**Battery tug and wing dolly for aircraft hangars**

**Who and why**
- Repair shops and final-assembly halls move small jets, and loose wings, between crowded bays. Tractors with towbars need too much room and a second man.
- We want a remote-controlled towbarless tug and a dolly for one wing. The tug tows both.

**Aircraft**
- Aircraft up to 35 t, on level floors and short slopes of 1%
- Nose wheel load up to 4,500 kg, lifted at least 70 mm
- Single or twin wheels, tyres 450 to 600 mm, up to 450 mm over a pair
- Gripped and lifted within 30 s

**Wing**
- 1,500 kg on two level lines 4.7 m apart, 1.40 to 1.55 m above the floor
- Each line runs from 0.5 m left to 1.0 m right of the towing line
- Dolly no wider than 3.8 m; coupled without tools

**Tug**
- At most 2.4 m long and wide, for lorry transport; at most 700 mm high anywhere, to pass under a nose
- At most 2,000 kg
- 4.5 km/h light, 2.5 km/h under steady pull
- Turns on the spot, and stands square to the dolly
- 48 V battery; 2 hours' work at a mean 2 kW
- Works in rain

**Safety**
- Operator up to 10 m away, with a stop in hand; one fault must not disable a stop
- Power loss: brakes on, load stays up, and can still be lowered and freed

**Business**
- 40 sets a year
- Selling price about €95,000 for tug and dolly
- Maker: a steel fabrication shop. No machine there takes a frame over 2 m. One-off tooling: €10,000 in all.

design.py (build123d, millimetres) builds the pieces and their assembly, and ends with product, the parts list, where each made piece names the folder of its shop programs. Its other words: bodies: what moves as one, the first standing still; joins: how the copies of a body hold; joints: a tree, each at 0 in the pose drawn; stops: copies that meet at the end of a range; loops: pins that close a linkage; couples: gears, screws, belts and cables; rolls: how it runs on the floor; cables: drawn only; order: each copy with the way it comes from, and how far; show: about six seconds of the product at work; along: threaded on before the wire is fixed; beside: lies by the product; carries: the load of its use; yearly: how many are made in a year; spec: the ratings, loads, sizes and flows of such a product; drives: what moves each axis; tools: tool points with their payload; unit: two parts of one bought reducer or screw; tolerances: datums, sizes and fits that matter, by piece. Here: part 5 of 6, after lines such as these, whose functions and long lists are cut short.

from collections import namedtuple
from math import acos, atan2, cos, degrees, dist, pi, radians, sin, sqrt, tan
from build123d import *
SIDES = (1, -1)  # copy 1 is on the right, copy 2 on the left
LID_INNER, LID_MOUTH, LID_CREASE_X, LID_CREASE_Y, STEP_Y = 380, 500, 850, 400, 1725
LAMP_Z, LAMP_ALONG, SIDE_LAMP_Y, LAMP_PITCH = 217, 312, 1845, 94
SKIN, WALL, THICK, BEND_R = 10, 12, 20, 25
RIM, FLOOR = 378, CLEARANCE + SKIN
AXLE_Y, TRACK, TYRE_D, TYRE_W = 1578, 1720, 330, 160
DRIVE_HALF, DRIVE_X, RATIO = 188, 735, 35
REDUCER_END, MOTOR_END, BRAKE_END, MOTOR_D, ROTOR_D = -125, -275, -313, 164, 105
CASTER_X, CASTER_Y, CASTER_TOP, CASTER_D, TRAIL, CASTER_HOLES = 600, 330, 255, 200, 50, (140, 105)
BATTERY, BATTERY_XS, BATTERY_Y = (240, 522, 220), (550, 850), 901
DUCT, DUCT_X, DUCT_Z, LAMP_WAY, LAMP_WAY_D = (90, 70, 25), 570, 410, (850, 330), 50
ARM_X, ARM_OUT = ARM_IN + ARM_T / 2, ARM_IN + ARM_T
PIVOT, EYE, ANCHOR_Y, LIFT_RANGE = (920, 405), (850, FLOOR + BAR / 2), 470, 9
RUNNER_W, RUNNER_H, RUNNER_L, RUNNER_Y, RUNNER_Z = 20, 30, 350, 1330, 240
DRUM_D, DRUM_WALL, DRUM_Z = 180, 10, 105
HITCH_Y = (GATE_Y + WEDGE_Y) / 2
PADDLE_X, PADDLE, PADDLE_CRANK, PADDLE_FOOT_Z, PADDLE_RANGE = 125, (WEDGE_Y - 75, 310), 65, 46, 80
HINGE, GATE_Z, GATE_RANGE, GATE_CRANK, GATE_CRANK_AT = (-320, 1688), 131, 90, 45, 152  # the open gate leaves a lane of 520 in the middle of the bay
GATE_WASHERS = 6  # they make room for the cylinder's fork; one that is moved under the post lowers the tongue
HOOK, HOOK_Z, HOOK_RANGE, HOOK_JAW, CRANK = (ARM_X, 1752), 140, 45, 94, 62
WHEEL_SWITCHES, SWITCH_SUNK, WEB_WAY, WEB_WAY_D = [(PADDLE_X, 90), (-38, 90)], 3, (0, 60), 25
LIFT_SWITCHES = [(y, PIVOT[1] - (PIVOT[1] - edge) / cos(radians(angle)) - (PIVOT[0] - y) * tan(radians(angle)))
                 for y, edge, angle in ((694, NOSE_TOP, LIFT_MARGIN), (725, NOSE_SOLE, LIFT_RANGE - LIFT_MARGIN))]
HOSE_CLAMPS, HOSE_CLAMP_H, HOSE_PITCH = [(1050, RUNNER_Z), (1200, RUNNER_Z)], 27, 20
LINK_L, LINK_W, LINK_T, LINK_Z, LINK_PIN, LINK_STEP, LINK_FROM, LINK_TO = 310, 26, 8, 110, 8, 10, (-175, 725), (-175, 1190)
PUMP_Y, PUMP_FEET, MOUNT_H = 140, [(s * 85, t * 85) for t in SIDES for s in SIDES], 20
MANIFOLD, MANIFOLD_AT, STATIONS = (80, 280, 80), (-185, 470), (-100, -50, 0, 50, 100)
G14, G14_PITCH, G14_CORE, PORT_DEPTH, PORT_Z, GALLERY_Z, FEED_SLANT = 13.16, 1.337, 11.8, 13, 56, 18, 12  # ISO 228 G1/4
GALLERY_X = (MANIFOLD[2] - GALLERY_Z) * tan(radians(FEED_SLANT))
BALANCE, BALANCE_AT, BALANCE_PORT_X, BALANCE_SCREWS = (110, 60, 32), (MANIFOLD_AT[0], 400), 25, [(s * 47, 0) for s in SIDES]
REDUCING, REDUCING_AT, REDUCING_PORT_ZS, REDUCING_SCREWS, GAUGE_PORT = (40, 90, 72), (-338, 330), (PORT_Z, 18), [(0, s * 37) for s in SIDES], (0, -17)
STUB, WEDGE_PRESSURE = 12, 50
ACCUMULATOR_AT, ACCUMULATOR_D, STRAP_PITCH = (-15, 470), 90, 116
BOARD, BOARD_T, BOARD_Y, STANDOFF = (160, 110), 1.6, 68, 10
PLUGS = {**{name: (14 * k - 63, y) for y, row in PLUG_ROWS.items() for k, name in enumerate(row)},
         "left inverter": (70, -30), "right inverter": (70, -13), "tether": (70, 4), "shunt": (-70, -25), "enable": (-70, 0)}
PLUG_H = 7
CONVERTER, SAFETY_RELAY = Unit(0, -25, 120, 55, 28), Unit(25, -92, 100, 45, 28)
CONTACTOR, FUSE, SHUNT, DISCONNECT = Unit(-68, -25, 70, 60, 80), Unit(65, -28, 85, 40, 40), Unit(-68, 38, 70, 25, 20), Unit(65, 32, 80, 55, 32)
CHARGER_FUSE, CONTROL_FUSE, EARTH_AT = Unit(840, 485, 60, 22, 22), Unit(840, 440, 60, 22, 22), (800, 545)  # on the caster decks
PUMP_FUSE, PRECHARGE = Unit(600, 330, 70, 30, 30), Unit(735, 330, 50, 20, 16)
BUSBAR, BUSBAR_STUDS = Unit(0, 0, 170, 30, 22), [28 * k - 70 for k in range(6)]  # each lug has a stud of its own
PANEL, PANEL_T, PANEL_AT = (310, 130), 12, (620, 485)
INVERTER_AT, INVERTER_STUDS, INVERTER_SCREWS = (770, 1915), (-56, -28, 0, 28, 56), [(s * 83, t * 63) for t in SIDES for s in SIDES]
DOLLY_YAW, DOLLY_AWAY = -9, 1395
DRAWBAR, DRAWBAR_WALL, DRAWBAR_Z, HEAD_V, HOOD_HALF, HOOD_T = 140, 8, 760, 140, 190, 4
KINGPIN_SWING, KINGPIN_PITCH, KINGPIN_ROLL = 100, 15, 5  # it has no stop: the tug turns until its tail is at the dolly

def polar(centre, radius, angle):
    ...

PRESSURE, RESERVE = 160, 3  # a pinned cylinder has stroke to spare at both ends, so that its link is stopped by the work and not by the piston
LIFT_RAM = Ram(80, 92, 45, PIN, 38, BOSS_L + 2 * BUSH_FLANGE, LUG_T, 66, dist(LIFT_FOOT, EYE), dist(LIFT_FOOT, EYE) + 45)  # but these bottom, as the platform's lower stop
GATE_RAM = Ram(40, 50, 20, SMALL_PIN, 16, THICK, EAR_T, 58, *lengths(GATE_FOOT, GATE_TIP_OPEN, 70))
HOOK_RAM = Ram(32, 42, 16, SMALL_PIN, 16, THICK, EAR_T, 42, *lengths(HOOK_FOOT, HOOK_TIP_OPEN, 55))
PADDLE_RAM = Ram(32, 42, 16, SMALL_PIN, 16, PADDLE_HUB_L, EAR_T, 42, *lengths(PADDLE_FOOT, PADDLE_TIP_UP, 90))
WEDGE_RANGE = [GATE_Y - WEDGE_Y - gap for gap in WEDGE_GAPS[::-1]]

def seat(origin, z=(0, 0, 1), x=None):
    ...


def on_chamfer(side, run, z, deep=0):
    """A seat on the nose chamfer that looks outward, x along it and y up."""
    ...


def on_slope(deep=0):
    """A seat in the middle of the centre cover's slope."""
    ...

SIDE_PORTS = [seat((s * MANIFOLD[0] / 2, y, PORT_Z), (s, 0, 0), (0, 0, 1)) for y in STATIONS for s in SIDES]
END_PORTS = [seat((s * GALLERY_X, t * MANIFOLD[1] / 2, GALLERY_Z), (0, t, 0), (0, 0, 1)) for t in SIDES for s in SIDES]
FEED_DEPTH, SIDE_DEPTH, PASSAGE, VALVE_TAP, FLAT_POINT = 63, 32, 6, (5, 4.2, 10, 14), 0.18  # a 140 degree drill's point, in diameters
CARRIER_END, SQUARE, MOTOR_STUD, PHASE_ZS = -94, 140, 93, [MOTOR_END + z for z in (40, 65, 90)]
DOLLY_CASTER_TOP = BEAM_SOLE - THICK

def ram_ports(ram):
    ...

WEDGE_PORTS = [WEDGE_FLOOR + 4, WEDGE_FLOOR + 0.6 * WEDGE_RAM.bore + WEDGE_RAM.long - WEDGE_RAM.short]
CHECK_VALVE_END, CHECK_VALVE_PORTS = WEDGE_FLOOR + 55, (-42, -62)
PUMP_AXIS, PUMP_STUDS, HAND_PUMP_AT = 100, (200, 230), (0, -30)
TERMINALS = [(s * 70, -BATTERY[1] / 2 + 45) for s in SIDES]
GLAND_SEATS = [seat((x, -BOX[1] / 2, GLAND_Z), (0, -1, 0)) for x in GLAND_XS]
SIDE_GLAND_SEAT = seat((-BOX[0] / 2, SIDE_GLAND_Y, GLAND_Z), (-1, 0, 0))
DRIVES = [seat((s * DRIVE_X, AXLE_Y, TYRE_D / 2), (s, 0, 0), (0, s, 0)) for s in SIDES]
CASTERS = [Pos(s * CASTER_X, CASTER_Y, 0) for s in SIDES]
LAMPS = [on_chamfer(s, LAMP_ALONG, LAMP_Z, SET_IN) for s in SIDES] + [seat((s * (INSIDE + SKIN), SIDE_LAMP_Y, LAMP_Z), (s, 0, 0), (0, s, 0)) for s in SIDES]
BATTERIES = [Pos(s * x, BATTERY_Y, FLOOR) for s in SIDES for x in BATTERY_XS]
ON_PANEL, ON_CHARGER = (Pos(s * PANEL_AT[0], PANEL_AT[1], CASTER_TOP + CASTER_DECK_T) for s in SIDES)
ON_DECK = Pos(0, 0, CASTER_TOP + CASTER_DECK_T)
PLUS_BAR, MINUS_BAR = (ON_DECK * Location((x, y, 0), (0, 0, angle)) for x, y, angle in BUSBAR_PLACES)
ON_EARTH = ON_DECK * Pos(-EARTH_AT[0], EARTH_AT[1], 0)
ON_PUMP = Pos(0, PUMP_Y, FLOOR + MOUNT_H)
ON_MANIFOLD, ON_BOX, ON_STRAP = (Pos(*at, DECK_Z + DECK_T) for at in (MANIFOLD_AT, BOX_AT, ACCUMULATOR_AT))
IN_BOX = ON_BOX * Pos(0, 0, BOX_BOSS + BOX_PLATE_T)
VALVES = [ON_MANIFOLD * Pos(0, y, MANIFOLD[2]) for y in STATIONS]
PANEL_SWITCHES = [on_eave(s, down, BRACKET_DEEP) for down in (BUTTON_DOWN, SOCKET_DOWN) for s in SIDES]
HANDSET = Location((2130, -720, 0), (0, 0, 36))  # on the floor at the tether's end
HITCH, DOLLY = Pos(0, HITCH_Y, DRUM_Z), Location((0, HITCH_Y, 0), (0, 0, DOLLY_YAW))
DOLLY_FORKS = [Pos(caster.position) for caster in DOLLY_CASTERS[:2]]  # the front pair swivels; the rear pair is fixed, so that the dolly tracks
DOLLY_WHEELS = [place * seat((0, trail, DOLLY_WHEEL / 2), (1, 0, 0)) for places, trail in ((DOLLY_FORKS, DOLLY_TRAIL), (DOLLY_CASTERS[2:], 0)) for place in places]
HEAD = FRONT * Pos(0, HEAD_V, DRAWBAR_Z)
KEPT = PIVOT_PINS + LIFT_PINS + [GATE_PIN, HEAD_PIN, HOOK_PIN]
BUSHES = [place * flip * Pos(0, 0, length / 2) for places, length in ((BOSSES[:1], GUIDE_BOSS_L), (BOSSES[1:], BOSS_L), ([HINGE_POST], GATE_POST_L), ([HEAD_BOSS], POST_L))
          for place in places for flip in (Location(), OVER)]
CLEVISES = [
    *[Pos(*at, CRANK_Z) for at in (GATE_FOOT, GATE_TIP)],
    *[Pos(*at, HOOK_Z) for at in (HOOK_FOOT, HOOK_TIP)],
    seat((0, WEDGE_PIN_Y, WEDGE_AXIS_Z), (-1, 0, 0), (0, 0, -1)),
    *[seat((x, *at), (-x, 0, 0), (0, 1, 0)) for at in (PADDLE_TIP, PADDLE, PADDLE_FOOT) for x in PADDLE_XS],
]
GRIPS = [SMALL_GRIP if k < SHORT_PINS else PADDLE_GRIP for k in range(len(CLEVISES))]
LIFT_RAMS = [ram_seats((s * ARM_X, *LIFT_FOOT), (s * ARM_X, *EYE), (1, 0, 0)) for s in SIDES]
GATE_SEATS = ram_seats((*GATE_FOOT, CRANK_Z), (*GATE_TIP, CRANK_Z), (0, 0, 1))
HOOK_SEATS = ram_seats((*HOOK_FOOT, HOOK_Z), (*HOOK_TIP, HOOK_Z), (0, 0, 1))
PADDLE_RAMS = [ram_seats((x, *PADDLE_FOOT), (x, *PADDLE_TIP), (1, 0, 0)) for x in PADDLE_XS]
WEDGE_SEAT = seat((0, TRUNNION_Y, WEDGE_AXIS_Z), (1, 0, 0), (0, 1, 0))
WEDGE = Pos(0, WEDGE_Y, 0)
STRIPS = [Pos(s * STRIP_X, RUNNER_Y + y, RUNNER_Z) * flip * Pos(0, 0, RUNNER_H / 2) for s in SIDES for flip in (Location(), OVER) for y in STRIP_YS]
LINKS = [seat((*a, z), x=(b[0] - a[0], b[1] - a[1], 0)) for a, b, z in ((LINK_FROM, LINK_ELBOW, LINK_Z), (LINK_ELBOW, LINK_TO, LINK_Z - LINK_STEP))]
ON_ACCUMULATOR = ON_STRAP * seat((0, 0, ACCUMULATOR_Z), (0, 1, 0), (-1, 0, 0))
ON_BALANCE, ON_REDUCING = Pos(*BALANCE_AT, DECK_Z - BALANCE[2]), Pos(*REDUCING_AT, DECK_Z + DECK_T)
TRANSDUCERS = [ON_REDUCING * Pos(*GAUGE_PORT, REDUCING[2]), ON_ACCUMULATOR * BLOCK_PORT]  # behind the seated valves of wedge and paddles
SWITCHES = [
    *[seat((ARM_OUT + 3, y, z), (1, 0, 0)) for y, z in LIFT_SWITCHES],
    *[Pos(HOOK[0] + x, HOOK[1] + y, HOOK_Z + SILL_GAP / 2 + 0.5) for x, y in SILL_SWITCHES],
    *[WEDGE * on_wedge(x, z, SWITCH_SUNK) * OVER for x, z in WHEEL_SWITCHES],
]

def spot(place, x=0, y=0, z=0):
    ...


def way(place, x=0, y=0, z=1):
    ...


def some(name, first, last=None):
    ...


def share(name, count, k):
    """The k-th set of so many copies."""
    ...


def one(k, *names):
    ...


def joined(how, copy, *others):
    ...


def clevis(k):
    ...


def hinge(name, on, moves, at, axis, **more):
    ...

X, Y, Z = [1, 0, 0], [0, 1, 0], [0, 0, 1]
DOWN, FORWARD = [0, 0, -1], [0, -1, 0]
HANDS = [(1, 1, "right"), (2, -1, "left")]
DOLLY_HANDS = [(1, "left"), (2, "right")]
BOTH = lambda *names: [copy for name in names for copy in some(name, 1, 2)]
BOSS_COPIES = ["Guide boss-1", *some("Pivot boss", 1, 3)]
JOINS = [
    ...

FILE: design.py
    *[join for k, _, _ in HANDS for join in (
        *joined("weld", f"Front floor-{k}", "Nose plate-1", *one(k, "Bay wall", "Bulkhead", "Side plate", "Caster web", "Battery frame", "Ballast")),
        *joined("weld", f"Battery frame-{k}", f"Pillar-{k}"),
        *joined("glue", f"Battery frame-{k}", *share("Pocket liner", 2, k)),
        *joined("glue", f"Battery clamp-{k}", *share("Battery pad", 2, k)),
        *joined("weld", f"Bay wall-{k}", "Nose plate-1", *some("Crossbar", 1, 2), *one(k, "Bulkhead", "Caster deck", "Caster web", "Deck rail", "Step wall")),
        *joined("weld", f"Bulkhead-{k}", *one(k, "Drive mount", "Side plate")),
        *joined("weld", f"Step wall-{k}", *one(k, "Drive mount", "Rear floor", "Mouth wall", "Buffer tab")),
        *joined("weld", f"Arch wall-{k}", *one(k, "Drive mount", "Side plate", "Rear floor")),
        *joined("weld", f"Wheel guard-{k}", *one(k, "Drive mount", "Side plate", "Bulkhead", "Arch wall")),
        *joined("weld", f"Rear floor-{k}", *one(k, "Side plate", "Mouth wall", "Tail plate")),
        *joined("weld", f"Tail plate-{k}", *one(k, "Side plate", "Mouth wall", "Knob tab")),
        *joined("weld", "Nose plate-1", *one(k, "Side plate", "Caster deck")),
        *joined("weld", f"Crossbar-{k}", *share("Pivot lug", 4, k)),
        *joined("press", f"Hub housing-{k}", *share("Bearing cup", 2, k), f"Shaft seal-{k}"),
        *joined("press", f"Axle-{k}", f"Bearing cone-{2 * k}"),
        *joined("press", f"Motor rotor-{k}", *one(k, "Reducer sun", "Brake disc")),  # the sun is clamped on the shaft and the disc splined to it
        *joined("weld", f"Platform arm-{k}", "Cross tube-1", *BOSS_COPIES[k - 1::2], *share("Ram ear", 2, 3 - k), f"Side stop-{k}"),
        *joined("weld", "Wedge ramp-1", f"Wedge cheek-{k}", *share("Paddle web", 2, k)),
        *joined("weld", f"Wedge cheek-{k}", f"Runner-{k}"),
        *joined("weld", f"Paddle arm-{k}", *one(k, "Paddle hub", "Paddle pad")),
        *joined("weld", f"Prop-{k}", f"Prop handle-{k}"),
        *joined("press", f"Paddle arm-{k}", f"Small bush-{k + 2}"),
        *joined("press", f"Paddle hub-{k}", *share("Small bush", 2, k + 2)),
        *joined("weld", f"Drum disc-{k}", "Yoke-1", f"Drum-{k}"),
        *joined("weld", f"Keel web-{k}", "Yoke-1", "Keel-1"),
        *joined("weld", f"Drawbar ear-{k}", "Drawbar-1", "Head boss-1"),
        *joined("weld", f"Support beam-{k}", *share("Support rib", 5, k)),
    )],
    *joined("weld", "Crossbar-1", "Switch bracket-1"),
    *[join for k, copy in enumerate(BOSS_COPIES + one(1, "Hinge post", "Head boss"), 1) for join in joined("press", copy, *share("Bush", 2, k))],
    *joined("weld", "Cross tube-1", "Cylinder mount-1", *some("Mount gusset", 1, 2)),
    *joined("weld", "Cylinder mount-1", *some("Mount gusset", 1, 2)),
    *joined("weld", "Sill rib-1", "Platform arm-1", *BOTH("Sill")),
    *joined("weld", "Platform arm-1", *some("Sill", 1, 2)),
    *[join for copy in BOTH("Post saddle") for join in joined("weld", copy, "Platform arm-2", "Hinge post-1")],
    *joined("weld", "Cross tube-1", "Link post-1"),
    *joined("weld", "Wedge ramp-1", "Wedge lug-1"),
    *joined("weld", "Paddle web-3", "Link tab-1"),
    *joined("weld", "Gate beam-1", *one(1, "Gate ramp", "Gate cap", "Gate cheek"), *some("Gate rib", 1, 4)),
    *joined("weld", "Gate ramp-1", *one(1, "Gate block", "Gate cap", "Gate cheek", "Gate handle"), *some("Gate rib", 1, 4)),
    *joined("weld", "Gate cap-1", "Gate tongue-1", *BOTH("Tongue web")),
    *joined("weld", "Gate tongue-1", *BOTH("Tongue web")),
    *joined("weld", "Gate cheek-1", *one(1, "Lower leaf", "Upper leaf")),
    *joined("press", "Upper leaf-1", "Small bush-1"),
    *joined("press", "Hook-1", "Small bush-2"),
    *[[*one(k, "Lamp", "Lamp lens"), "glue"] for k in range(1, 5)],
    *joined("glue", "Crossbar-1", *some("Cover pad", 1, 2)),
    *joined("glue", "Deck-1", "Accumulator pad-1"),
    *joined("clamp", "Band clamp-1", "Accumulator-1"),
    *joined("press", "Yoke-1", "Hitch race-1"),
    *joined("weld", "Post foot-1", *one(1, "Kingpin", "Drawbar post")),
    *joined("weld", "Drawbar post-1", "Drawbar-1"),
    *[join for k in range(1, 5) for join in (
        *joined("weld", f"Dolly beam-{k}", *share("Beam cap", 2, k), *share("Dolly tie", 3, (k + 1) // 2), *share("Corner brace", 2, (k + 1) // 2)),
        *joined("weld", f"Trestle post-{k}", f"Dolly beam-{2 + (k > 2)}", *one(k, "Gusset", "Trestle cap")),
        *joined("weld", f"Caster plate-{k}", f"Dolly beam-{1 + 3 * (k > 2)}"),
        *joined("weld", f"Hanger-{k}", "Dolly beam-1", "Low beam-1"),
        *joined("weld", f"Spine rail-{k}", *(some("Dolly beam", 2, 3) + some("Rung", 1, 2) if k < 3 else some("Foot beam", 1, 2) + some("Rung", 3, 4)), f"Hanger-{12 - k % 2}", f"Hanger-{14 - k % 2}"),
    )],
    *[join for k in (1, 2) for j in range(3) for join in joined("weld", f"Hanger-{2 + 3 * k + j}", f"Dolly beam-{k + 1}", f"Foot beam-{k}")],
    *[join for copy in ("Knee brace-1", *some("Pintle plate", 1, 2)) for join in joined("weld", copy, "Dolly beam-1", "Low beam-1")],
    *[join for copy in (*some("Head cheek", 1, 2), *some("Head side", 1, 2)) for join in joined("weld", copy, *some("Dolly beam", 1, 2), "Hood-1")],
]


def stroke(ram, seats):
    """A cylinder's range, from where it stands."""
    now = (seats[1].position - seats[0].position).length
    return [round(ram.short - now - 0.01, 2), round(ram.long - now + 0.01, 2)]


RAMS = [  # name, type, seats, the link at its foot, the link at its fork, copy number, piece
    *[(f"{hand} lift", LIFT_RAM, LIFT_RAMS[k - 1], "chassis", "platform", k, "Lift") for k, _, hand in HANDS],
    *[(f"{hand} paddle", PADDLE_RAM, PADDLE_RAMS[k - 1], "wedge", f"{hand} paddle", k, "Paddle") for k, _, hand in HANDS],
    ("gate", GATE_RAM, GATE_SEATS, "platform", "gate", 1, "Gate"),
    ("hook", HOOK_RAM, HOOK_SEATS, "platform", "hook", 1, "Hook"),
]
JOINTS = [
    *[joint for k, s, hand in HANDS for joint in (
        hinge(f"{hand} drive", "chassis", f"{hand} wheel", spot(DRIVES[k - 1], z=70), X),
        hinge(f"{hand} rotor", "chassis", f"{hand} rotor", spot(DRIVES[k - 1], z=-200), X),
        hinge(f"{hand} swivel", "chassis", f"{hand} caster", spot(CASTERS[k - 1], z=CASTER_TOP - 35), Z),
        hinge(f"{hand} caster wheel", f"{hand} caster", f"{hand} caster wheel", spot(CASTERS[k - 1], 0, TRAIL, CASTER_D / 2), X),
    )],
    hinge("lift", "chassis", "platform", (0, *PIVOT), X, range=[0, LIFT_RANGE]),
    {"name": "wedge", "type": "slide", "on": "platform", "moves": "wedge", "at": [0, RUNNER_Y, RUNNER_Z], "axis": Y, "range": WEDGE_RANGE},
    hinge("front hose link", "platform", "front hose link", spot(LINKS[0], z=LINK_T / 2), Z),
    hinge("rear hose link", "front hose link", "rear hose link", spot(LINKS[1], z=LINK_T / 2), Z),
    hinge("wedge barrel", "platform", "wedge barrel", spot(WEDGE_SEAT), X),
    {"name": "wedge rod", "type": "slide", "on": "wedge barrel", "moves": "wedge rod", "at": spot(WEDGE_SEAT, WEDGE_PORTS[1]), "axis": Y, "range": WEDGE_RANGE},
    *[hinge(f"{hand} paddle", "wedge", f"{hand} paddle", (s * PADDLE_X, *PADDLE), X, range=[0, PADDLE_RANGE]) for _, s, hand in HANDS],
    hinge("hook", "platform", "hook", (*HOOK, HOOK_Z), DOWN, range=[0, HOOK_RANGE]),
    hinge("gate", "platform", "gate", (*HINGE, GATE_Z), Z, range=[0, GATE_RANGE], after={"hook": HOOK_RANGE}),
    *[joint for name, ram, seats, base, _, _, _ in RAMS for joint in (
        hinge(f"{name} barrel", base, f"{name} barrel", spot(seats[0]), way(seats[0])),
        {"name": f"{name} rod", "type": "slide", "on": f"{name} barrel", "moves": f"{name} rod", "at": spot(seats[0], ram_ports(ram)[1]), "axis": way(seats[0], 1, 0, 0), "range": stroke(ram, seats)},
    )],
    {"name": "coupling", "type": "slide", "on": "platform", "moves": "drums", "at": spot(HITCH), "axis": Y, "range": [0, 900], "loose": True,
     "after": {"hook": HOOK_RANGE, "gate": GATE_RANGE}},
    {"name": "kingpin", "type": "ball", "on": "drums", "moves": "drawbar", "at": spot(HITCH), "axis": Z,
     "range": {"tilt": [-KINGPIN_ROLL, KINGPIN_ROLL], "lean": [0, KINGPIN_PITCH], "turn": [-KINGPIN_SWING - DOLLY_YAW, KINGPIN_SWING - DOLLY_YAW]}},
    # The dolly follows the drawbar in this list, but it stands on its own casters and puts none of its weight on the platform
    hinge("head", "drawbar", "dolly", spot(HEAD), way(DOLLY, 1, 0, 0), range=[0, 20]),
    *[joint for k, hand in DOLLY_HANDS for joint in (
        hinge(f"{hand} dolly swivel", "dolly", f"{hand} dolly caster", spot(DOLLY_FORKS[k - 1], z=DOLLY_CASTER_TOP - 35), Z),
        hinge(f"front {hand} dolly wheel", f"{hand} dolly caster", f"front {hand} dolly wheel", spot(DOLLY_WHEELS[k - 1]), X),
        hinge(f"rear {hand} dolly wheel", "dolly", f"rear {hand} dolly wheel", spot(DOLLY_WHEELS[k + 1]), way(DOLLY, 1, 0, 0)),
    )],
]


def put(copies, way=Z, travel=600, **more):
    return {"put": [copies] if isinstance(copies, str) else copies, "from": list(way), "travel": travel, **more}


def aside(name, steps, way=Z, travel=600, **more):
    """A group that is built on the bench, and then put in."""
    return [{"group": name, "steps": steps}, put(f"@{name}", way, travel, **more)]


def back(way):
    return [-v for v in way]


def pinning(k, pin):
    """A pin goes in, and its keeper slides into the slot."""
    place = KEPT[k - 1]
    return [put(pin, way(place), 215 if "Long" in pin else 115), put(f"Keeper-{k}", path=[way(place, 7, 0, 0), way(place, 0, 0, 20)]),
            put([*share("Keeper screw", 2, k), f"Grease nipple-{k}"], way(place), 25)]


def clipping(k):
    place, (pin, shim, clip) = CLEVISES[k - 1], clevis(k)
    return [put(pin, way(place), GRIPS[k - 1] + 12), put(shim, back(way(place)), 12), put(clip, way(place, 1, 0, 0), 25)]


def bushing(*numbers):
    return [put(f"Bush-{k}", way(BUSHES[k - 1]), 30) for k in numbers]


def drive_steps(k, s, hand):
    out, inward = [s, 0, 0], [-s, 0, 0]
    inner, outer = 2 * k - 1, 2 * k
    return [
        *aside(f"{hand} drive", [
            put(f"Hub housing-{k}"), put(f"Bearing cup-{inner}", inward, 70), put(f"Bearing cup-{outer}", out, 50),
            # The outer cone is pressed on by its own ring; a split ring behind the axle's flange then pushes the seal home
            *aside(f"{hand} axle", [put(f"Axle-{k}"), put(f"Shaft seal-{k}", inward, 230), put(f"Bearing cone-{outer}", inward, 220)], out, 230),
            put(f"Bearing spacer-{k}", inward, 200), put(f"Bearing shim-{k}", inward, 130), put(f"Bearing cone-{inner}", inward, 130), put(f"Locknut-{k}", inward, 110),
            *[put(f"Axle key-{j}", path=[way(DRIVES[k - 1], t * 8, 0, 0), [-s * 90, 0, 0]]) for j, t in zip((inner, outer), SIDES)],
            put(one(k, "Reducer housing", "Reducer carrier", "Reducer sun"), inward, 90), put(share("Reducer screw", 8, k), inward, 35),
            put(one(k, "Motor stator", "Motor rotor"), inward, 40), put(share("Motor screw", 4, k), inward, 25),
            put(one(k, "Brake body", "Brake disc"), inward, 60), put(share("Brake screw", 3, k), inward, 55),
            put(f"Encoder-{k}", inward, 20), put(share("Encoder screw", 2, k), inward, 15)], path=[[s * 20, 0, 0], [s * 640, 0, 0]]),
        put(share("Drive screw", 8, k), out, 50), put(one(k, "Wheel rim", "Tyre"), out, 280), put(share("Wheel bolt", 5, k), out, 40),
        put([*one(k, "Caster top", "Caster fork"), *share("Caster wheel", 2, k)], DOWN, 260),
        *[put(share("Caster screw", 4, k)[t < 0::2], path=[[0, 0, -30], [t * 40, 0, 0], [0, 0, -230]]) for t in SIDES],
    ]


def lid_steps(k, s, hand):
    return aside(f"{hand} lid", [
        put(f"{hand.capitalize()} lid-1"), put(share("Lid rest", 2, k), DOWN, 80), put(share("Rest screw", 4, k), way(on_chamfer(s, 0, 0)), 12),
        put(share("Lid handle", 2, k), Z, 20), put(share("Handle screw", 4, k), DOWN, 20)], Z, 200)


ORDER = [
    # The chassis is welded from the floors up, then painted. Screws into metal are set with medium thread lock.
    put("Front floor-1"), put("Front floor-2", back(X), 100), put(BOTH("Rear floor")), put(BOTH("Bay wall")), put(BOTH("Bulkhead", "Step wall", "Arch wall")),
    put(BOTH("Drive mount", "Mouth wall")), put(BOTH("Tail plate"), Y, 100), put("Side plate-1", X, 100), put("Side plate-2", back(X), 100), put("Nose plate-1", FORWARD, 700),
    put(BOTH("Wheel guard", "Caster web", "Ballast", "Battery frame", "Knob tab", "Buffer tab")), put(BOTH("Caster deck", "Pillar")), put(BOTH("Crossbar")),
    put(some("Pivot lug", 1, 8), Y, 60), put("Switch bracket-1", DOWN, 30), put(BOTH("Deck rail")),
    put(some("Wall grommet", 1, 4), X, 20), put(some("Duct grommet", 1, 4), Y, 20), put(BOTH("Deck grommet", "Cover pad"), Z, 25),
    *[step for hand in HANDS for step in drive_steps(*hand)],
    *[step for k in (1, 2) for step in aside(f"lift switch {k}", [put(f"Proximity switch-{k}"), put(f"Switch nut-{k + 6}", back(X), 10)], back(X), 50)], put(BOTH("Switch nut"), X, 40),
    *[step for k, _, _ in HANDS for step in (put(one(k, "Lift barrel", "Lift rod"), DOWN, 110), *pinning(k + 2, f"Pivot pin-{k + 2}"))],
    *aside("platform", [
        put("Cross tube-1"), put("Platform arm-1", X, 50), put("Platform arm-2", back(X), 50), put("Cylinder mount-1", DOWN, 50), put(BOTH("Mount gusset"), DOWN, 50),
        put("Link post-1", DOWN, 20), put("Sill rib-1", Y, 20), put("Side stop-1", X, 20), put("Side stop-2", back(X), 20),
        put(BOSS_COPIES, X, 70), put(BOTH("Sill", "Post saddle"), Y, 150), put("Hinge post-1", Z, 150),
        put(some("Ram ear", 1, 2), back(X), 30), put(some("Ram ear", 3, 4), X, 30),
        *bushing(*range(1, 11)),
        # The rails are screwed on after welding and plating, and set to the wedge with shim steel where the arms have drawn
        put(some("Rail", 1, 4), Y, 50), *[put(share("Rail screw", 16, k), [s, 0, 0], 40) for k, s, _ in HANDS],
        *[step for k, s, _ in HANDS for step in (put(share("Hose clamp", 2, k), [s, 0, 0], 20), put(share("Hose clamp screw", 2, k), [s, 0, 0], 45))],
        *aside("wedge cylinder", [put(one(1, "Wedge barrel", "Wedge rod")), put("Trunnion block-1", X, 30), put("Trunnion block-2", back(X), 30)], path=[[0, 5, 0], [0, 0, -150]]),
        put(some("Cylinder screw", 1, 4), Y, 70),
        *aside("wedge", [
            put("Wedge ramp-1"), put([*BOTH("Wedge cheek"), *some("Paddle web", 1, 4), "Wedge lug-1"], FORWARD, 150), put("Link tab-1", DOWN, 20),
            put("Runner-1", X, 20), put("Runner-2", back(X), 20),
            *[step for k, strip in enumerate(STRIPS, 1) for step in (put(f"Slide strip-{k}", way(strip), 10), put(share("Strip screw", 2, k), way(strip), 20))],
            put(BOTH("Wheel switch"), way(SWITCHES[4]), 20), put(some("Switch nut", 5, 6), way(SWITCHES[4]), 45), put("Web grommet-1", back(X), 20),
            *[step for k, s, hand in HANDS for step in (
                *aside(f"{hand} paddle", [put(f"Paddle arm-{k}"), put(f"Paddle pad-{k}", DOWN, 30), put(f"Paddle hub-{k}", X, 50),
                                          put([f"Small bush-{k + 2}", f"Small bush-{2 * k + 3}"], [s, 0, 0], 25), put(f"Small bush-{2 * k + 4}", [-s, 0, 0], 25)], Z, 80),
                put(some("Shim ring", 10 + 2 * k, 11 + 2 * k), Z, 50), *clipping(k + 7), put(one(k, "Paddle barrel", "Paddle rod"), FORWARD, 60), *clipping(k + 9), *clipping(k + 5))]], Y, 750),
        *aside("hose links", [put("Hose link-1"), put("Link washer-2", DOWN, 10), put("Hose link-2", DOWN, 20), put("Link screw-2", DOWN, 25), put(["Link washer-1", "Link washer-3"], Z, 10)], DOWN, 120),
        put("Link screw-1", DOWN, 25), put("Link screw-3", Z, 25),
        *clipping(5), put(some("Proximity switch", 3, 4), Z, 25), put(some("Switch nut", 3, 4), Z, 35),
        *aside("drums", [put("Yoke-1"), put("Drum disc-1", X, 20), put("Drum disc-2", back(X), 20), put("Drum-1", X, 80), put("Drum-2", back(X), 80),
                         put(BOTH("Keel web"), DOWN, 20), put("Keel-1", DOWN, 20), put("Circlip-2", Z, 50), put(one(1, "Hitch race", "Hitch ball"), Z, 50),
                         put("Circlip-1", Z, 20), put("Grease nipple-10", FORWARD, 20)], Y, 450),
        *aside("gate", [
            put("Gate beam-1"), put("Gate cap-1", X, 20), put("Gate cheek-1", back(X), 20), put("Lower leaf-1", DOWN, 20), put("Upper leaf-1", Z, 20), put("Gate tongue-1", Y, 20),
            put(BOTH("Tongue web"), Y, 20), put(some("Gate rib", 1, 4), FORWARD, 70), put("Gate ramp-1", Z, 100), put("Gate block-1", Z, 20), put("Gate handle-1", X, 20), put("Small bush-1", Z, 25)], Y, 300),
        *[put(copy, back(X), 60) for copy in some("Thrust washer", 3, 2 + GATE_WASHERS)], *pinning(7, "Long pin-1"),
        *aside("hook", [put("Hook-1"), put("Small bush-2", Z, 25)], X, 90), put(BOTH("Thrust washer"), X, 70), *pinning(9, "Hook pin-1"),
        put(one(1, "Gate barrel", "Gate rod"), back(X), 60), *clipping(1), *clipping(2), put(one(1, "Hook barrel", "Hook rod"), X, 60), *clipping(3), *clipping(4)], Y, 1750),
    *[step for k in (1, 2, 5, 6) for step in pinning(k, f"Pivot pin-{k}")],
    put(some("Rubber mount", 1, 4), Z, 20), put("Power unit-1"), put([*some("Pump screw", 1, 4), "Hand pump-1"], Z, 20),
    *aside("deck", [put("Deck-1"), put(some("Cover post", 1, 4), Z, 20), put(some("Post screw", 1, 4), DOWN, 25),
                    put("Counterbalance valve-1", DOWN, 20), put(BOTH("Counterbalance screw"), DOWN, 45)]), put(some("Deck screw", 1, 4), Z, 20),
    *aside("reducing valve", [put("Reducing valve-1"), put("Pressure transducer-1", Z, 15)]), put(BOTH("Reducing valve screw"), Z, 85),
    put("Accumulator pad-1"), *aside("accumulator", [put("Accumulator-1"), put("Safety block-1", Y, 20), put("Pressure transducer-2", Z, 15)]),
    put("Band clamp-1", Z, 100), put(BOTH("Clamp screw"), Z, 20),
    *aside("manifold", [
        put("Manifold-1"), *[put(f"Hose fitting-{k}", way(port), 15) for k, port in enumerate(SIDE_PORTS + END_PORTS[1:], 1)], put("Port plug-1", Y, 15),
        put(some("Solenoid valve", 1, 5), Z, 20), put(some("Valve screw", 1, 20), Z, 55)]),
    put(some("Manifold screw", 1, 4), Z, 95),
    *aside("control box", [put("Control box-1"), put(some("Gland", 1, 6), FORWARD, 15), put("Small gland-1", back(X), 15)]), put(some("Box screw", 1, 4), Z, 20),
    put("Box plate-1"), put(some("Plate screw", 1, 4) + some("Standoff", 1, 4), Z, 20),
    put(one(1, "Controller board", "Converter", "Safety relay")), put(some("Board screw", 1, 4) + some("Module screw", 1, 4), Z, 15),
    put("Box lid-1"), put(some("Box lid screw", 1, 4), Z, 15),
    put([*one(1, "Power panel", "Charger"), *BOTH("Inverter")]), put(some("Panel washer", 1, 8), Z, 10), put(some("Panel screw", 1, 8) + some("Inverter screw", 1, 8), Z, 30),
    put(one(1, "Main contactor", "Main fuse", "Shunt", "Battery disconnect", "Charger fuse", "Control fuse", "Pump fuse", "Precharge resistor", "Earth washer")),
    put(BOTH("Busbar")), put([*some("Switchgear screw", 1, 20), "Earth screw-1"], Z, 20),
    put(some("Pocket liner", 1, 4), Z, 20), put(some("Battery", 1, 4)),
    *[step for k, _, hand in HANDS for step in aside(f"{hand} battery clamp", [put(f"Battery clamp-{k}"), put(share("Battery pad", 2, k), DOWN, 60)])], put(BOTH("Lid post"), Z, 30),
    *[step for k, s, hand in HANDS for step in (
        *aside(f"{hand} stop button", [put(f"Button bracket-{k}"), put([f"Stop button-{k}", ("Socket-1", "Charging inlet-1")[k - 1]], way(PANEL_SWITCHES[k - 1]), 55),
                                       put([f"Panel nut-{k}", f"Panel nut-{k + 2}"], back(way(PANEL_SWITCHES[k - 1])), 48)], Z, 150),
        put(share("Bracket screw", 2, k), [s, 0, 0], 20))],
    *[step for k, lamp in enumerate(LAMPS, 1) for step in (put(one(k, "Lamp", "Lamp lens"), way(lamp), 20), put(share("Lamp screw", 2, k), way(lamp), 30))],
    put(BOTH("Buffer"), Z, 20), put(some("Buffer screw", 1, 4), Z, 20),
    *aside("centre cover", [put("Centre cover-1"), put("Key switch-1", way(on_slope()), 50), put("Panel nut-5", back(way(on_slope())), 45)], Z, 150), put(some("Cover screw", 1, 4), Z, 20),
    *[step for hand in HANDS for step in lid_steps(*hand)], put(some("Knob washer", 1, 4), Z, 10), put(some("Star knob", 1, 4), Z, 25),
    put("Tether plug-1", way(PANEL_SWITCHES[2]), 20), put("Socket cap-1", way(PANEL_SWITCHES[3]), 20), put(one(1, "Handset", "Handset stop button")),
    put(BOTH("Prop")), put(BOTH("Prop handle"), Y, 100),
]
ACROSS, BEHIND = way(DOLLY, 1, 0, 0), way(DOLLY, 0, 1, 0)
DOLLY_ORDER = [
    put(some("Dolly beam", 1, 4)), put(some("Beam cap", 1, 8)), put(some("Dolly tie", 1, 6) + some("Corner brace", 1, 4) + some("Spine rail", 1, 2)), put(some("Rung", 1, 2)),
    put(some("Hanger", 1, 14) + some("Caster plate", 1, 4), DOWN, 50), put(["Low beam-1", *BOTH("Foot beam")], DOWN, 50), put([*some("Spine rail", 3, 4), "Knee brace-1"], DOWN, 200),
    put(some("Rung", 3, 4), DOWN, 200), put(BOTH("Pintle plate"), back(BEHIND), 30), put(some("Trestle post", 1, 4) + BOTH("Head cheek", "Head side")),
    put([*some("Gusset", 1, 4)]), put([*some("Trestle cap", 1, 4), "Hood-1"]),
    *[step for k in (1, 2) for step in aside(f"support beam {k}", [put(f"Support beam-{k}"), put(share("Support rib", 5, k), back(BEHIND), 100)], Z, 50)],
    put(some("Support screw", 1, 8), Z, 30), put(BOTH("Pintle hook"), back(BEHIND), 30), put(some("Pintle screw", 1, 8), back(BEHIND), 35),
    *[put(one(k, "Dolly caster top", "Dolly caster fork", "Dolly wheel", "Dolly tread"), DOWN, 50) for k, _ in DOLLY_HANDS],
    *[put(one(k, "Fixed caster", "Fixed caster wheel", "Fixed caster tread"), DOWN, 50) for k, _ in DOLLY_HANDS],
    *[put(some("Dolly caster screw", 1, 16)[s < 0::2], path=[[0, 0, -35], [s * 120, 0, 0]]) for s in SIDES],
]
ORDER += [
    *aside("drawbar", [
        put("Post foot-1"), put("Kingpin-1", DOWN, 50), put("Drawbar post-1", Z, 50), put("Drawbar-1", Z, 50), put(BOTH("Drawbar ear"), BEHIND, 30),
        put("Head boss-1", ACROSS, 150), *bushing(11, 12)], Z, 450),
    put("Kingpin plate-1", DOWN, 75), put("Kingpin screw-1", DOWN, 100), *aside("dolly", DOLLY_ORDER, BEHIND, 350), *pinning(8, "Long pin-2"),
]


# ================================================================ cables and hoses
# Each lead ends in a plug or a ring lug and each hose in a crimped end, which are not drawn
def lead(d, finish, *stops):
    """A cable through corners, bent at a radius of 3.3 diameters. The corners after a body's name move with that body."""
    body, corners = "chassis", []
    for stop in stops:
        if isinstance(stop, str):
            body = stop
        else:
            corners.append((body, Vector(*stop)))
    ways = [(b - a).normalized() for (_, a), (_, b) in zip(corners, corners[1:])]
    through = [(*corners[0], ways[0])]
    for (body, corner), came, goes in zip(corners[1:], ways, ways[1:]):
        setback = max(d, 3.3 * d * tan(radians(came.get_angle(goes) / 2)))
        through += [(body, corner - came * setback, came), (body, corner + goes * setback, goes)]
    through.append((*corners[-1], ways[-1]))
    return {"d": d, "finish": finish, "through": [[body, [round(v, 1) for v in at], [round(v, 3) for v in heading]] for body, at, heading in through]}


def mirrored(side, *corners):
    return [(side * x, y, z) for x, y, z in corners]


def leaving(place, x, y, z, reach):
    """A terminal, and the corner so far in front of it."""
    return [spot(place, x, y, z), spot(place, x, y, z + reach)]


def entering(place, x, y, z, reach):
    return leaving(place, x, y, z, reach)[::-1]


def stud(base, unit, side, by=(0, 0, 0)):
    """The top of a unit's terminal stud, or a point so far from it."""
    return spot(base, unit.x + side * (unit.w / 2 - 14) + by[0], unit.y + by[1], unit.h + 12 + by[2])


def bus(bar, k, by=(0, 0, 0)):
    """The top of a busbar's stud, or a point so far from it."""
    return [v + dv for v, dv in zip(spot(bar, BUSBAR_STUDS[k], 0, BUSBAR.h + 12), by)]


def pole(k, side, by=(0, 0, 0)):
    x, y = TERMINALS[side < 0]
    return spot(BATTERIES[k - 1], x + by[0], y + by[1], BATTERY[2] + 12 + by[2])


STRANDS = [(2.05, 2.05, 2.05), (2.05, -2.05, -2.05), (-2.05, 2.05, -2.05), (-2.05, -2.05, 2.05)]


def strand(k, *corners):
    """The k-th of four leads that are tied into one loom."""
    return [c if isinstance(c, str) else tuple(v + dv for v, dv in zip(c, STRANDS[k])) for c in corners]


def plug(name, height=372):
    """From a plug of the controller board up into the loom."""
    x, y, _ = at = spot(IN_BOX, PLUGS[name][0], BOARD_Y + PLUGS[name][1], STANDOFF + BOARD_T + PLUG_H)
    return [at, (x, y, height)]


def out_of_box(gland, k, *corners):
    """Through a gland, and on along the loom."""
    x, y, z = spot(ON_BOX * GLAND_SEATS[gland])
    return strand(k, (x, y + 35, z), (x, corners[0][1], z), *corners)


RED, DARK, ORANGE, EARTH, SIGNAL, HOSE = "#b3261e rubber", "black rubber", "#d9701c rubber", "#9cb52a rubber", "#5b5f63 rubber", "#1d1d1f rubber"
SWITCHGEAR = ON_PANEL * Pos(0, 0, PANEL_T)
LUG = -4  # a ring lug lies so far under the top of its stud
DUCT_FRONT = STEP_Y - 45  # where the drive's leads line up with the step wall's duct


def to_inverter(side, number, x, z):
    """Along the pod, through bulkhead and step wall, and down on a stud: U, V, W, minus and plus, from left to right on both inverters."""
    out = side * INVERTER_STUDS[number]
    at = INVERTER_AT[0] + out
    return mirrored(side, (x, 1890 - 30 * number, z), (at, INVERTER_AT[1] - 30, 310 + out), (at, INVERTER_AT[1] - 30, FLOOR + 76))


POWER = [
    *[lead(13, RED, pole(a, 1, (9, 0, LUG)), pole(a, 1, (80, 0, 8)), pole(b, -1, (-9, 0, LUG))) for a, b in ((1, 2), (4, 3))],
    lead(13, RED, pole(3, 1), pole(3, 1, (0, 0, 98)), (-410, 640, 420), (410, 640, 420), pole(1, -1, (0, 0, 98)), pole(1, -1)),
    lead(13, RED, pole(2, 1, (0, -9, LUG)), pole(2, 1, (0, -85, LUG)), stud(SWITCHGEAR, DISCONNECT, -1, (0, 80, LUG)), stud(SWITCHGEAR, DISCONNECT, -1, (0, 8, LUG))),
    lead(13, RED, stud(SWITCHGEAR, DISCONNECT, 1, (0, -8, -1)), stud(SWITCHGEAR, FUSE, 1, (0, 8, -2))),
    lead(13, RED, stud(SWITCHGEAR, FUSE, -1), stud(SWITCHGEAR, FUSE, -1, (8, 0, 90)), stud(SWITCHGEAR, CONTACTOR, 1, (-4, 0, 50)), stud(SWITCHGEAR, CONTACTOR, 1)),
    lead(13, DARK, pole(4, -1, (0, -9, LUG)), pole(4, -1, (0, -73, LUG)), (-600, 612, 420), (573, 612, 420), stud(SWITCHGEAR, SHUNT, 1, (0, 0, 80)), stud(SWITCHGEAR, SHUNT, 1)),
    lead(13, RED, stud(SWITCHGEAR, CONTACTOR, -1, (0, -8, LUG)), bus(PLUS_BAR, 0, (0, 0, 66)), bus(PLUS_BAR, 0)),
    lead(13, DARK, stud(SWITCHGEAR, SHUNT, -1, (-8, 0, LUG)), bus(MINUS_BAR, 4, (8, 0, LUG))),
    lead(13, RED, bus(PLUS_BAR, 3, (0, 8, LUG)), bus(PLUS_BAR, 3, (0, 55, 0)), (614, 600, 345), (601, 800, DUCT_Z), *to_inverter(1, 4, 601, DUCT_Z)),
    lead(13, DARK, bus(MINUS_BAR, 5, (6, 6, LUG)), (500, 600, 312), (565, 680, 350), (585, 780, DUCT_Z), *to_inverter(1, 3, 585, DUCT_Z)),
    lead(13, RED, bus(PLUS_BAR, 1), bus(PLUS_BAR, 1, (0, 0, 81)), (545, 238, 385), (-601, 238, 385), (-601, 680, 385), (-601, 800, DUCT_Z), *to_inverter(-1, 4, 601, DUCT_Z)),

    lead(13, DARK, bus(MINUS_BAR, 1), bus(MINUS_BAR, 1, (0, 0, 81)), (465, 262, 385), (-585, 262, 385), (-585, 680, 385), (-585, 780, DUCT_Z), *to_inverter(-1, 3, 585, DUCT_Z)),
    lead(11, RED, bus(PLUS_BAR, 4, (-3, -7, LUG)), stud(ON_DECK, PUMP_FUSE, 1, (2, 6, LUG))),
    lead(11, RED, stud(ON_DECK, PUMP_FUSE, -1, (-7, 0, LUG)), (500, PUMP_FUSE.y, 308), (495, 238, 355), (335, 238, 355), *entering(ON_PUMP, PUMP_STUDS[1], 0, PUMP_AXIS + 80, 65)),
    lead(11, DARK, bus(MINUS_BAR, 0, (0, -8, LUG)), bus(MINUS_BAR, 0, (0, -45, LUG)), (445, 262, 355), (320, 262, 355), *entering(ON_PUMP, PUMP_STUDS[0], 0, PUMP_AXIS + 80, 65)),
    lead(7, RED, spot(ON_CHARGER, 130, 20, 40), (-450, 505, 310), (-450, 626, 402), (-380, 626, 432), (400, 626, 432), (700, 626, 400), (800, 590, 345), stud(ON_DECK, CHARGER_FUSE, 1, (0, 0, 38)), stud(ON_DECK, CHARGER_FUSE, 1)),
    lead(7, RED, stud(SWITCHGEAR, FUSE, 1, (8, 0, LUG)), (780, 460, 326), stud(ON_DECK, CHARGER_FUSE, -1, (-5, 0, LUG))),
    lead(7, RED, stud(ON_DECK, CHARGER_FUSE, -1, (0, -5, LUG)), stud(ON_DECK, CONTROL_FUSE, -1, (0, 5, LUG))),
    lead(8, DARK, *leaving(PANEL_SWITCHES[3], 3, 0, -30, -40), (-930, 640, 345), (-860, PANEL_AT[1], 315), spot(ON_CHARGER, -130, 0, 45)),
    lead(4, EARTH, *leaving(PANEL_SWITCHES[3], -5, 0, -30, -28), (-950, 700, 350), (-880, EARTH_AT[1], 290), spot(ON_EARTH, -5, 0, 3)),
    lead(7, DARK, spot(ON_CHARGER, 130, 0, 40), (-435, 485, 310), (-435, 626, 395), (-380, 626, 412), (440, 626, 412), bus(MINUS_BAR, 3, (0, 0, 30)), bus(MINUS_BAR, 3)),
    *[lead(10, ORANGE, *mirrored(s, (x, AXLE_Y, TYRE_D / 2 + MOTOR_STUD), (x, AXLE_Y, 340), (545 + 15 * k, DUCT_FRONT, 390)), *to_inverter(s, k, 545 + 15 * k, 390))
      for s in SIDES for k, x in enumerate(DRIVE_X + z for z in PHASE_ZS)],
]


def to_signal_plug(side, offset, x, z):
    out = side * offset
    at = INVERTER_AT[0] + out
    return mirrored(side, (x, 1947 - offset, z), (at, 1947, 370 + out), (at, 1947, FLOOR + 78))


def to_front_lamp(k, side):
    return [*mirrored(side, (*LAMP_WAY, 340), (*LAMP_WAY, 222)), *entering(LAMPS[k - 1], 0, 0, -SKIN - 4, -24)]


def folding(lane):
    """A line to the wedge is tied along both hose links, and bows round their pins."""
    on = lambda k, run, out=0: spot(LINKS[k], run, lane - out, LINK_T + 5 + k * LINK_STEP)
    return ["front hose link", on(0, 0, 32), on(0, 80), on(0, 215), on(0, LINK_L - 15, 36), "rear hose link", on(1, 15, 36), on(1, 95), on(1, 200)]


def clamped(side, k):
    """A hose through the lower or the upper hole of both clamps on an arm."""
    (front, z), (rear, _) = HOSE_CLAMPS
    x, z = ARM_OUT + HOSE_CLAMP_H / 2, z + (k - 0.5) * HOSE_PITCH
    return ["platform", *mirrored(side, (x + 20 + 10 * k, front - 110, z + 10), (x, front - 45, z), (x, rear + 40, z))]


RIGHT_LOOM, LEFT_LOOM, FEED_LOOM = [(300, 250, 370), (620, 250, 370)], [(120, 250, 360), (-640, 250, 360)], [(300, 263, 370), (600, 274, 370)]
VALVE_LOOM, BAY_LOOM = [(-75, 266, 360), (-75, 330, 440)], [(185, 268, 332), (372, 275, 332), (372, 674, 332)]
ON_ARM = [(372, 800, 300), (372, 880, 255), "platform", (360, 950, 280), (322, 1020, 264), (322, 1560, 264), (325, 1700, 199)]
KEY_LOOM = [(60, 95, 382), (335, 224, 370), (450, 224, 370), (660, 228, 370)]
SIGNALS = [
    *[lead(4, SIGNAL, *plug(f"valve {k + 1}", 382), *out_of_box(k // 4, k % 4, *VALVE_LOOM), *strand(k % 4, (-75, MANIFOLD_AT[1] + y, 440)), spot(VALVES[k], 83, 0, 55)) for k, y in enumerate(STATIONS)],
    *[lead(4, SIGNAL, spot(valve, 53, 0, 60), spot(valve, -53, 0, 60)) for valve in VALVES],
    lead(4, SIGNAL, *plug("wedge pressure"), *out_of_box(1, 1, (-200, 276, 365), (-290, 285, 438)), *entering(TRANSDUCERS[0], 0, 0, 42, 18)),
    lead(4, SIGNAL, *plug("paddle pressure", 365), *[spot(ON_BOX * SIDE_GLAND_SEAT, z=z) for z in (-26, 60)], (0, 400, 438), *entering(TRANSDUCERS[1], 0, 0, 42, 18)),
    lead(4, RED, *leaving(on_slope(), 5, 0, -45, -28), *strand(0, *KEY_LOOM), (880, 400, 325), stud(ON_DECK, CONTROL_FUSE, 1, (30, 0, LUG)), stud(ON_DECK, CONTROL_FUSE, 1, (5, 0, LUG))),
    lead(4, RED, *leaving(on_slope(), 0, -5, -45, -35), *strand(1, *KEY_LOOM), stud(ON_DECK, PRECHARGE, 1, (0, 0, 25)), stud(ON_DECK, PRECHARGE, 1)),
    lead(4, RED, stud(ON_DECK, PRECHARGE, -1, (-3, 3, LUG)), bus(PLUS_BAR, 5, (6, -6, LUG))),
    lead(4, SIGNAL, *leaving(IN_BOX, CONVERTER.x - 25, CONVERTER.y - 15, CONVERTER.h, 20), *out_of_box(1, 2, (125, 100, 365))[:2], *entering(on_slope(), -3, 4, -45, -45)),
    lead(4, SIGNAL, *plug("pump"), *out_of_box(1, 3, (125, PUMP_Y, 360))[:2], spot(ON_PUMP, 123, 0, PUMP_AXIS + 65)),
    lead(4, SIGNAL, *plug("switch 1"), *out_of_box(2, 0, *BAY_LOOM[:2]), *entering(SWITCHES[0], 0, 0, 50, 20)),
    lead(4, SIGNAL, *plug("switch 2"), *out_of_box(2, 1, *BAY_LOOM), (376, 674, LIFT_SWITCHES[1][1]), *entering(SWITCHES[1], 0, 0, 50, 20)),
    *[lead(4, SIGNAL, *plug(f"switch {k + 1}"), *out_of_box(2, k, *BAY_LOOM, *ON_ARM), spot(SWITCHES[k], 7 * x, 7 * y, 45), spot(SWITCHES[k], x, y, 45)) for k, x, y in ((2, 6, 0), (3, 0, -6))],
    lead(4, SIGNAL, *plug("switch 5"), *out_of_box(3, 0, (215, 262, 322), (295, 282, 322)), (295, 675, 322), (110, 675, 322), (110, 675, 270), (-125, 664, 270), *folding(-8),
         "wedge", (-60, 1215, 140), (-60, 1340, 70), *entering(SWITCHES[5], -2, 0, 50, 14)),
    lead(4, SIGNAL, "wedge", *leaving(SWITCHES[5], 2, 0, 50, 14), *[spot(WEDGE, x, *WEB_WAY) for x, _ in WHEEL_SWITCHES[::-1]], *entering(SWITCHES[4], 0, 0, 50, 14)),
    lead(4, SIGNAL, *plug("left lamps"), *out_of_box(3, 1, *LEFT_LOOM), *to_front_lamp(2, -1)),
    lead(4, SIGNAL, *plug("left inverter"), *out_of_box(3, 2, *LEFT_LOOM), (-640, 420, 440), (-560, 760, 440), (-560, 1000, 430), *to_signal_plug(-1, 0, 560, 430)),
    lead(4, SIGNAL, *plug("charger"), *out_of_box(3, 3, *LEFT_LOOM), (-645, 360, 310), spot(ON_CHARGER, -25, 3 - PANEL[1] / 2, 40)),
    lead(4, SIGNAL, *plug("right lamps"), *out_of_box(4, 0, *RIGHT_LOOM), *to_front_lamp(1, 1)),
    lead(4, SIGNAL, *plug("right inverter"), *out_of_box(4, 1, *RIGHT_LOOM), (622, 420, 445), (560, 760, 445), (560, 1000, 430), *to_signal_plug(1, 0, 560, 430)),
    lead(4, SIGNAL, *plug("tether"), *out_of_box(4, 2, *RIGHT_LOOM), (930, 520, 360), (940, 780, 355), *entering(PANEL_SWITCHES[2], 0, 0, -30, -35)),
    lead(4, SIGNAL, stud(IN_BOX, SAFETY_RELAY, -1), stud(IN_BOX, SAFETY_RELAY, -1, (0, 0, 16)), *out_of_box(4, 3, *RIGHT_LOOM), (870, 520, 365), (880, 780, 370), *entering(PANEL_SWITCHES[0], 0, 0, -48, -35)),
    lead(4, SIGNAL, *leaving(PANEL_SWITCHES[0], 0, 4, -48, -35), (840, 720, 372), (470, 648, 409), (-470, 648, 409), (-840, 720, 372), *entering(PANEL_SWITCHES[1], 0, 0, -48, -35)),
    lead(4, SIGNAL, *leaving(PANEL_SWITCHES[0], 5, -3, -48, -20), *entering(PANEL_SWITCHES[2], 5, 3, -30, -38)),
    *[lead(4, SIGNAL, *leaving(LAMPS[k - 1], 0, 3, -SKIN - 4, -30), *mirrored(s, (840, 338, 230), (840, 338, 400), (760, 560, 450), (575, 1000, 432), (575, 1760, 432), (960, SIDE_LAMP_Y, 330)),
           *entering(LAMPS[k + 1], 0, 0, -SKIN - 4, -50)) for k, s, _ in HANDS],
    lead(4, RED, stud(IN_BOX, CONVERTER, 1), stud(IN_BOX, CONVERTER, 1, (0, 0, 22)), *out_of_box(5, 0, *FEED_LOOM), (760, 395, 310), stud(ON_DECK, CONTROL_FUSE, 1, (0, -40, LUG)), stud(ON_DECK, CONTROL_FUSE, 1, (0, -5, LUG))),
    lead(4, DARK, stud(IN_BOX, CONVERTER, -1), stud(IN_BOX, CONVERTER, -1, (0, 0, 18)), (245, 420, 372), *out_of_box(5, 1, FEED_LOOM[0], (416, 267, 370)),
         (418, 440, 330), bus(MINUS_BAR, 2, (0, 0, 22)), bus(MINUS_BAR, 2)),
    lead(4, SIGNAL, stud(IN_BOX, SAFETY_RELAY, 1), stud(IN_BOX, SAFETY_RELAY, 1, (0, 0, 20)), *out_of_box(5, 2, *FEED_LOOM), (578, 380, 320), spot(SWITCHGEAR, CONTACTOR.x + 22, CONTACTOR.y - CONTACTOR.l / 2, 38)),
    lead(4, SIGNAL, *plug("shunt"), *out_of_box(5, 3, *FEED_LOOM), (597, 575, 296), (552, 575, 294), spot(SWITCHGEAR, SHUNT.x, SHUNT.y + SHUNT.l / 2, 12)),
    *[lead(4, SIGNAL, *plug(name, 366), *entering(IN_BOX, unit.x + x, unit.y, unit.h, 26)) for name, unit, x in (("supply", CONVERTER, 0), ("safety relay", SAFETY_RELAY, 10), ("enable", SAFETY_RELAY, -10))],
    *[lead(5, SIGNAL, *mirrored(s, (x, AXLE_Y, TYRE_D / 2 + r), (x, AXLE_Y, 330), (lane, DUCT_FRONT, DUCT_Z)), *to_signal_plug(s, offset, lane, DUCT_Z))
      for s in SIDES for x, r, lane, offset in ((DRIVE_X + BRAKE_END - 8, 22, 540, -16), (DRIVE_X + BRAKE_END + 20, 65, 552, 16))],
]


def station(k, side):
    """From a work port of the manifold back along its side, each hose in its own lane."""
    x, y, z = spot(ON_MANIFOLD * SIDE_PORTS[2 * k + (side < 0)], z=22)
    lane = 317 + 11 * k
    return [(x, y, z), (x + side * 32, y, z), (x + side * 32, y + 40 + 18 * (4 - k), lane)]


def port(seats, ram, k, heading, reach):
    """On to a cylinder's port."""
    return entering(seats[0] * seat((ram_ports(ram)[k], 0, 0), heading), 0, 0, ram.outside / 2 + 12, reach)


def balance_port(side, end, reach):
    """On to a port of the counterbalance valve: the front ones go to the manifold, the rear ones to the cylinders."""
    return [spot(ON_BALANCE, side * BALANCE_PORT_X, end * (BALANCE[1] / 2 + STUB + out), BALANCE[2] / 2) for out in (reach, 0)]


def reducing_port(k, reach):
    return [spot(ON_REDUCING, 0, REDUCING[1] / 2 + STUB + out, REDUCING_PORT_ZS[k]) for out in (reach, 0)]


def to_check_valve(k, x):
    """Down behind the deck, and forward to the wedge's cylinder."""
    z = CHECK_VALVE_PORTS[k]
    return [(x, DROP_Y, 190), "platform", (z - 25, 590, 165), *[spot(WEDGE_SEAT, CHECK_VALVE_END + reach, 0, z) for reach in (45, 0)]]


DROP_Y = 675  # between the deck and the cross tube
HOSES = [  # where two end on one port a tee joins them
    *[lead(10, HOSE, *leaving(ON_PUMP, x, 30, PUMP_AXIS + 90, 40), *entering(ON_MANIFOLD * END_PORTS[k], 0, 0, 22, reach)) for x, k, reach in ((25, 2, 50), (-25, 3, 75))],
    lead(8, HOSE, spot(ON_ACCUMULATOR, 20, 0, 120), spot(ON_ACCUMULATOR, 57, 0, 120), (-72, 470, 372), station(2, 1)[0]),
    lead(8, HOSE, *leaving(ON_ACCUMULATOR, 0, 0, 136, 53), (ACCUMULATOR_AT[0], 659, 408), (MANIFOLD_AT[0] - GALLERY_X, 659, 408), *entering(ON_MANIFOLD * END_PORTS[1], 0, 0, 22, 27)),
    *[lead(8, HOSE, *station(0, side)[:2], (station(0, side)[1][0], 245, 335), *balance_port(side, -1, 113)) for side in SIDES],
    *[lead(8, HOSE, *balance_port(side, 1, reach)[::-1], "left lift barrel", *port(LIFT_RAMS[1], LIFT_RAM, k, Y, 60)) for k, side, reach in ((0, -1, 40), (1, 1, 90))],
    *[lead(8, HOSE, "left lift barrel", *port(LIFT_RAMS[1], LIFT_RAM, k, Y, 42)[::-1], "right lift barrel", *port(LIFT_RAMS[0], LIFT_RAM, k, Y, 42)) for k in (0, 1)],
    lead(8, HOSE, *station(1, 1), (-78, DROP_Y, 328), *to_check_valve(0, -78)),
    lead(8, HOSE, station(1, -1)[0], *reducing_port(0, 33)),
    lead(8, HOSE, *reducing_port(1, 165)[::-1], (-255, DROP_Y, 320), *to_check_valve(1, -215)),
    lead(8, HOSE, *station(2, 1), (-104, DROP_Y, 339), (-145, DROP_Y, 215), *folding(-1),
         "left paddle barrel", *[spot(PADDLE_RAMS[1][0], ram_ports(PADDLE_RAM)[0] + reach, PADDLE_RAM.outside / 2 + 7) for reach in (62, 9)]),
    lead(8, HOSE, *station(2, -1), (-240, DROP_Y + 8, 339), (-165, DROP_Y + 8, 215), *folding(8), "left paddle barrel", *port(PADDLE_RAMS[1], PADDLE_RAM, 1, Y, 52)),
    lead(8, HOSE, "left paddle barrel", *port(PADDLE_RAMS[1], PADDLE_RAM, 0, Y, 36)[::-1], "right paddle barrel", *port(PADDLE_RAMS[0], PADDLE_RAM, 0, Y, 36)),
    lead(8, HOSE, "left paddle barrel", *port(PADDLE_RAMS[1], PADDLE_RAM, 1, Y, 42)[::-1], "wedge", (-PADDLE_X, 1170, 255), (PADDLE_X, 1170, 255),
         "right paddle barrel", *port(PADDLE_RAMS[0], PADDLE_RAM, 1, Y, 42)),
    lead(8, HOSE, *station(3, 1), (-91, 670, 366), (-350, 670, 366), (-350, 770, 280), (-350, 880, 225), *clamped(-1, 0), "gate barrel", *port(GATE_SEATS, GATE_RAM, 0, Z, 45)),
    lead(8, HOSE, *station(3, -1), (-279, 645, 350), (-364, 655, 345), (-364, 770, 290), (-364, 880, 240), *clamped(-1, 1), (-325, 1340, 320), "gate barrel", *port(GATE_SEATS, GATE_RAM, 1, Z, 60)),
    lead(8, HOSE, *station(4, 1), (-91, 672, 380), (340, 672, 380), (340, 672, 275), (346, 880, 225), *clamped(1, 0), "hook barrel", *port(HOOK_SEATS, HOOK_RAM, 0, Z, 45)),
    lead(8, HOSE, *station(4, -1), (-279, 672, 392), (352, 672, 392), (352, 672, 285), (358, 880, 240), *clamped(1, 1), "hook barrel", *port(HOOK_SEATS, HOOK_RAM, 1, Z, 65)),
]

# The tether takes one turn round knob and handle, so that its plug gets no pull; of its 15 m, about 3 are drawn
COIL = [(1030, 800, 548), (950, 715, 528), (872, 700, 506), (803, 853, 495), (745, 1030, 495), (695, 1035, 495), (668, 950, 495), (672, 660, 495), (731, 605, 495), (841, 625, 500),
        (950, 560, 478), (1045, 400, 425), (1135, 200, 329), (1330, 150, 165), (1521, 90, 55), (1680, -100, 5), (1830, -312, 5)]
TETHER = lead(8, DARK, *leaving(PANEL_SWITCHES[2], 0, 0, 100, 35), *COIL, spot(HANDSET, 0, 220, 12), spot(HANDSET, 0, 100, 30))

HITCH_RISE = polar(PIVOT, dist(PIVOT, (HITCH_Y, DRUM_Z)), degrees(atan2(DRUM_Z - PIVOT[1], HITCH_Y - PIVOT[0])) + LIFT_RANGE)[1] - DRUM_Z
DRAWBAR_DIP = round(degrees(atan2(HITCH_RISE, DOLLY_AWAY + HEAD_V)) - 0.1, 2)  # the drawbar pitches so far when the platform is up
CRADLE = [0, HITCH_Y, DRUM_Z]  # the middle of the V: wedge and gate share the payload
PADDLES = lambda angle: {f"{hand} paddle": angle for _, _, hand in HANDS}


def drive(joint, name, k, rated, peak, speed):
    """A cylinder's drive; the orifice in its valve sets its speed."""
    return {"joint": joint, "by": one(k, f"{name} barrel", f"{name} rod"), "rated": rated, "peak": peak, "speed": speed, "brake": True}


def fits(*rounds, flanks=()):
    """Round faces with their size band and roughness, and the flanks of keyways, to which oversize keys are dressed for a tight fit."""
    return {"general": "ISO 2768-mK", "features": [{"at": at, "size": size, "ra": ra} for *at, size, ra in rounds] + [{"at": at, "place": 0.025} for at in flanks]}


def oil(inlet, outlet):
    return {"of": "oil", "bar": PRESSURE, "in": spot(ON_MANIFOLD * inlet, z=-PORT_DEPTH), "out": spot(ON_MANIFOLD * outlet, z=-PORT_DEPTH), "bore": PASSAGE - 1}


product = {
    "name": "Remote-controlled towbarless aircraft tug with wing dolly",
    "yearly": 40,
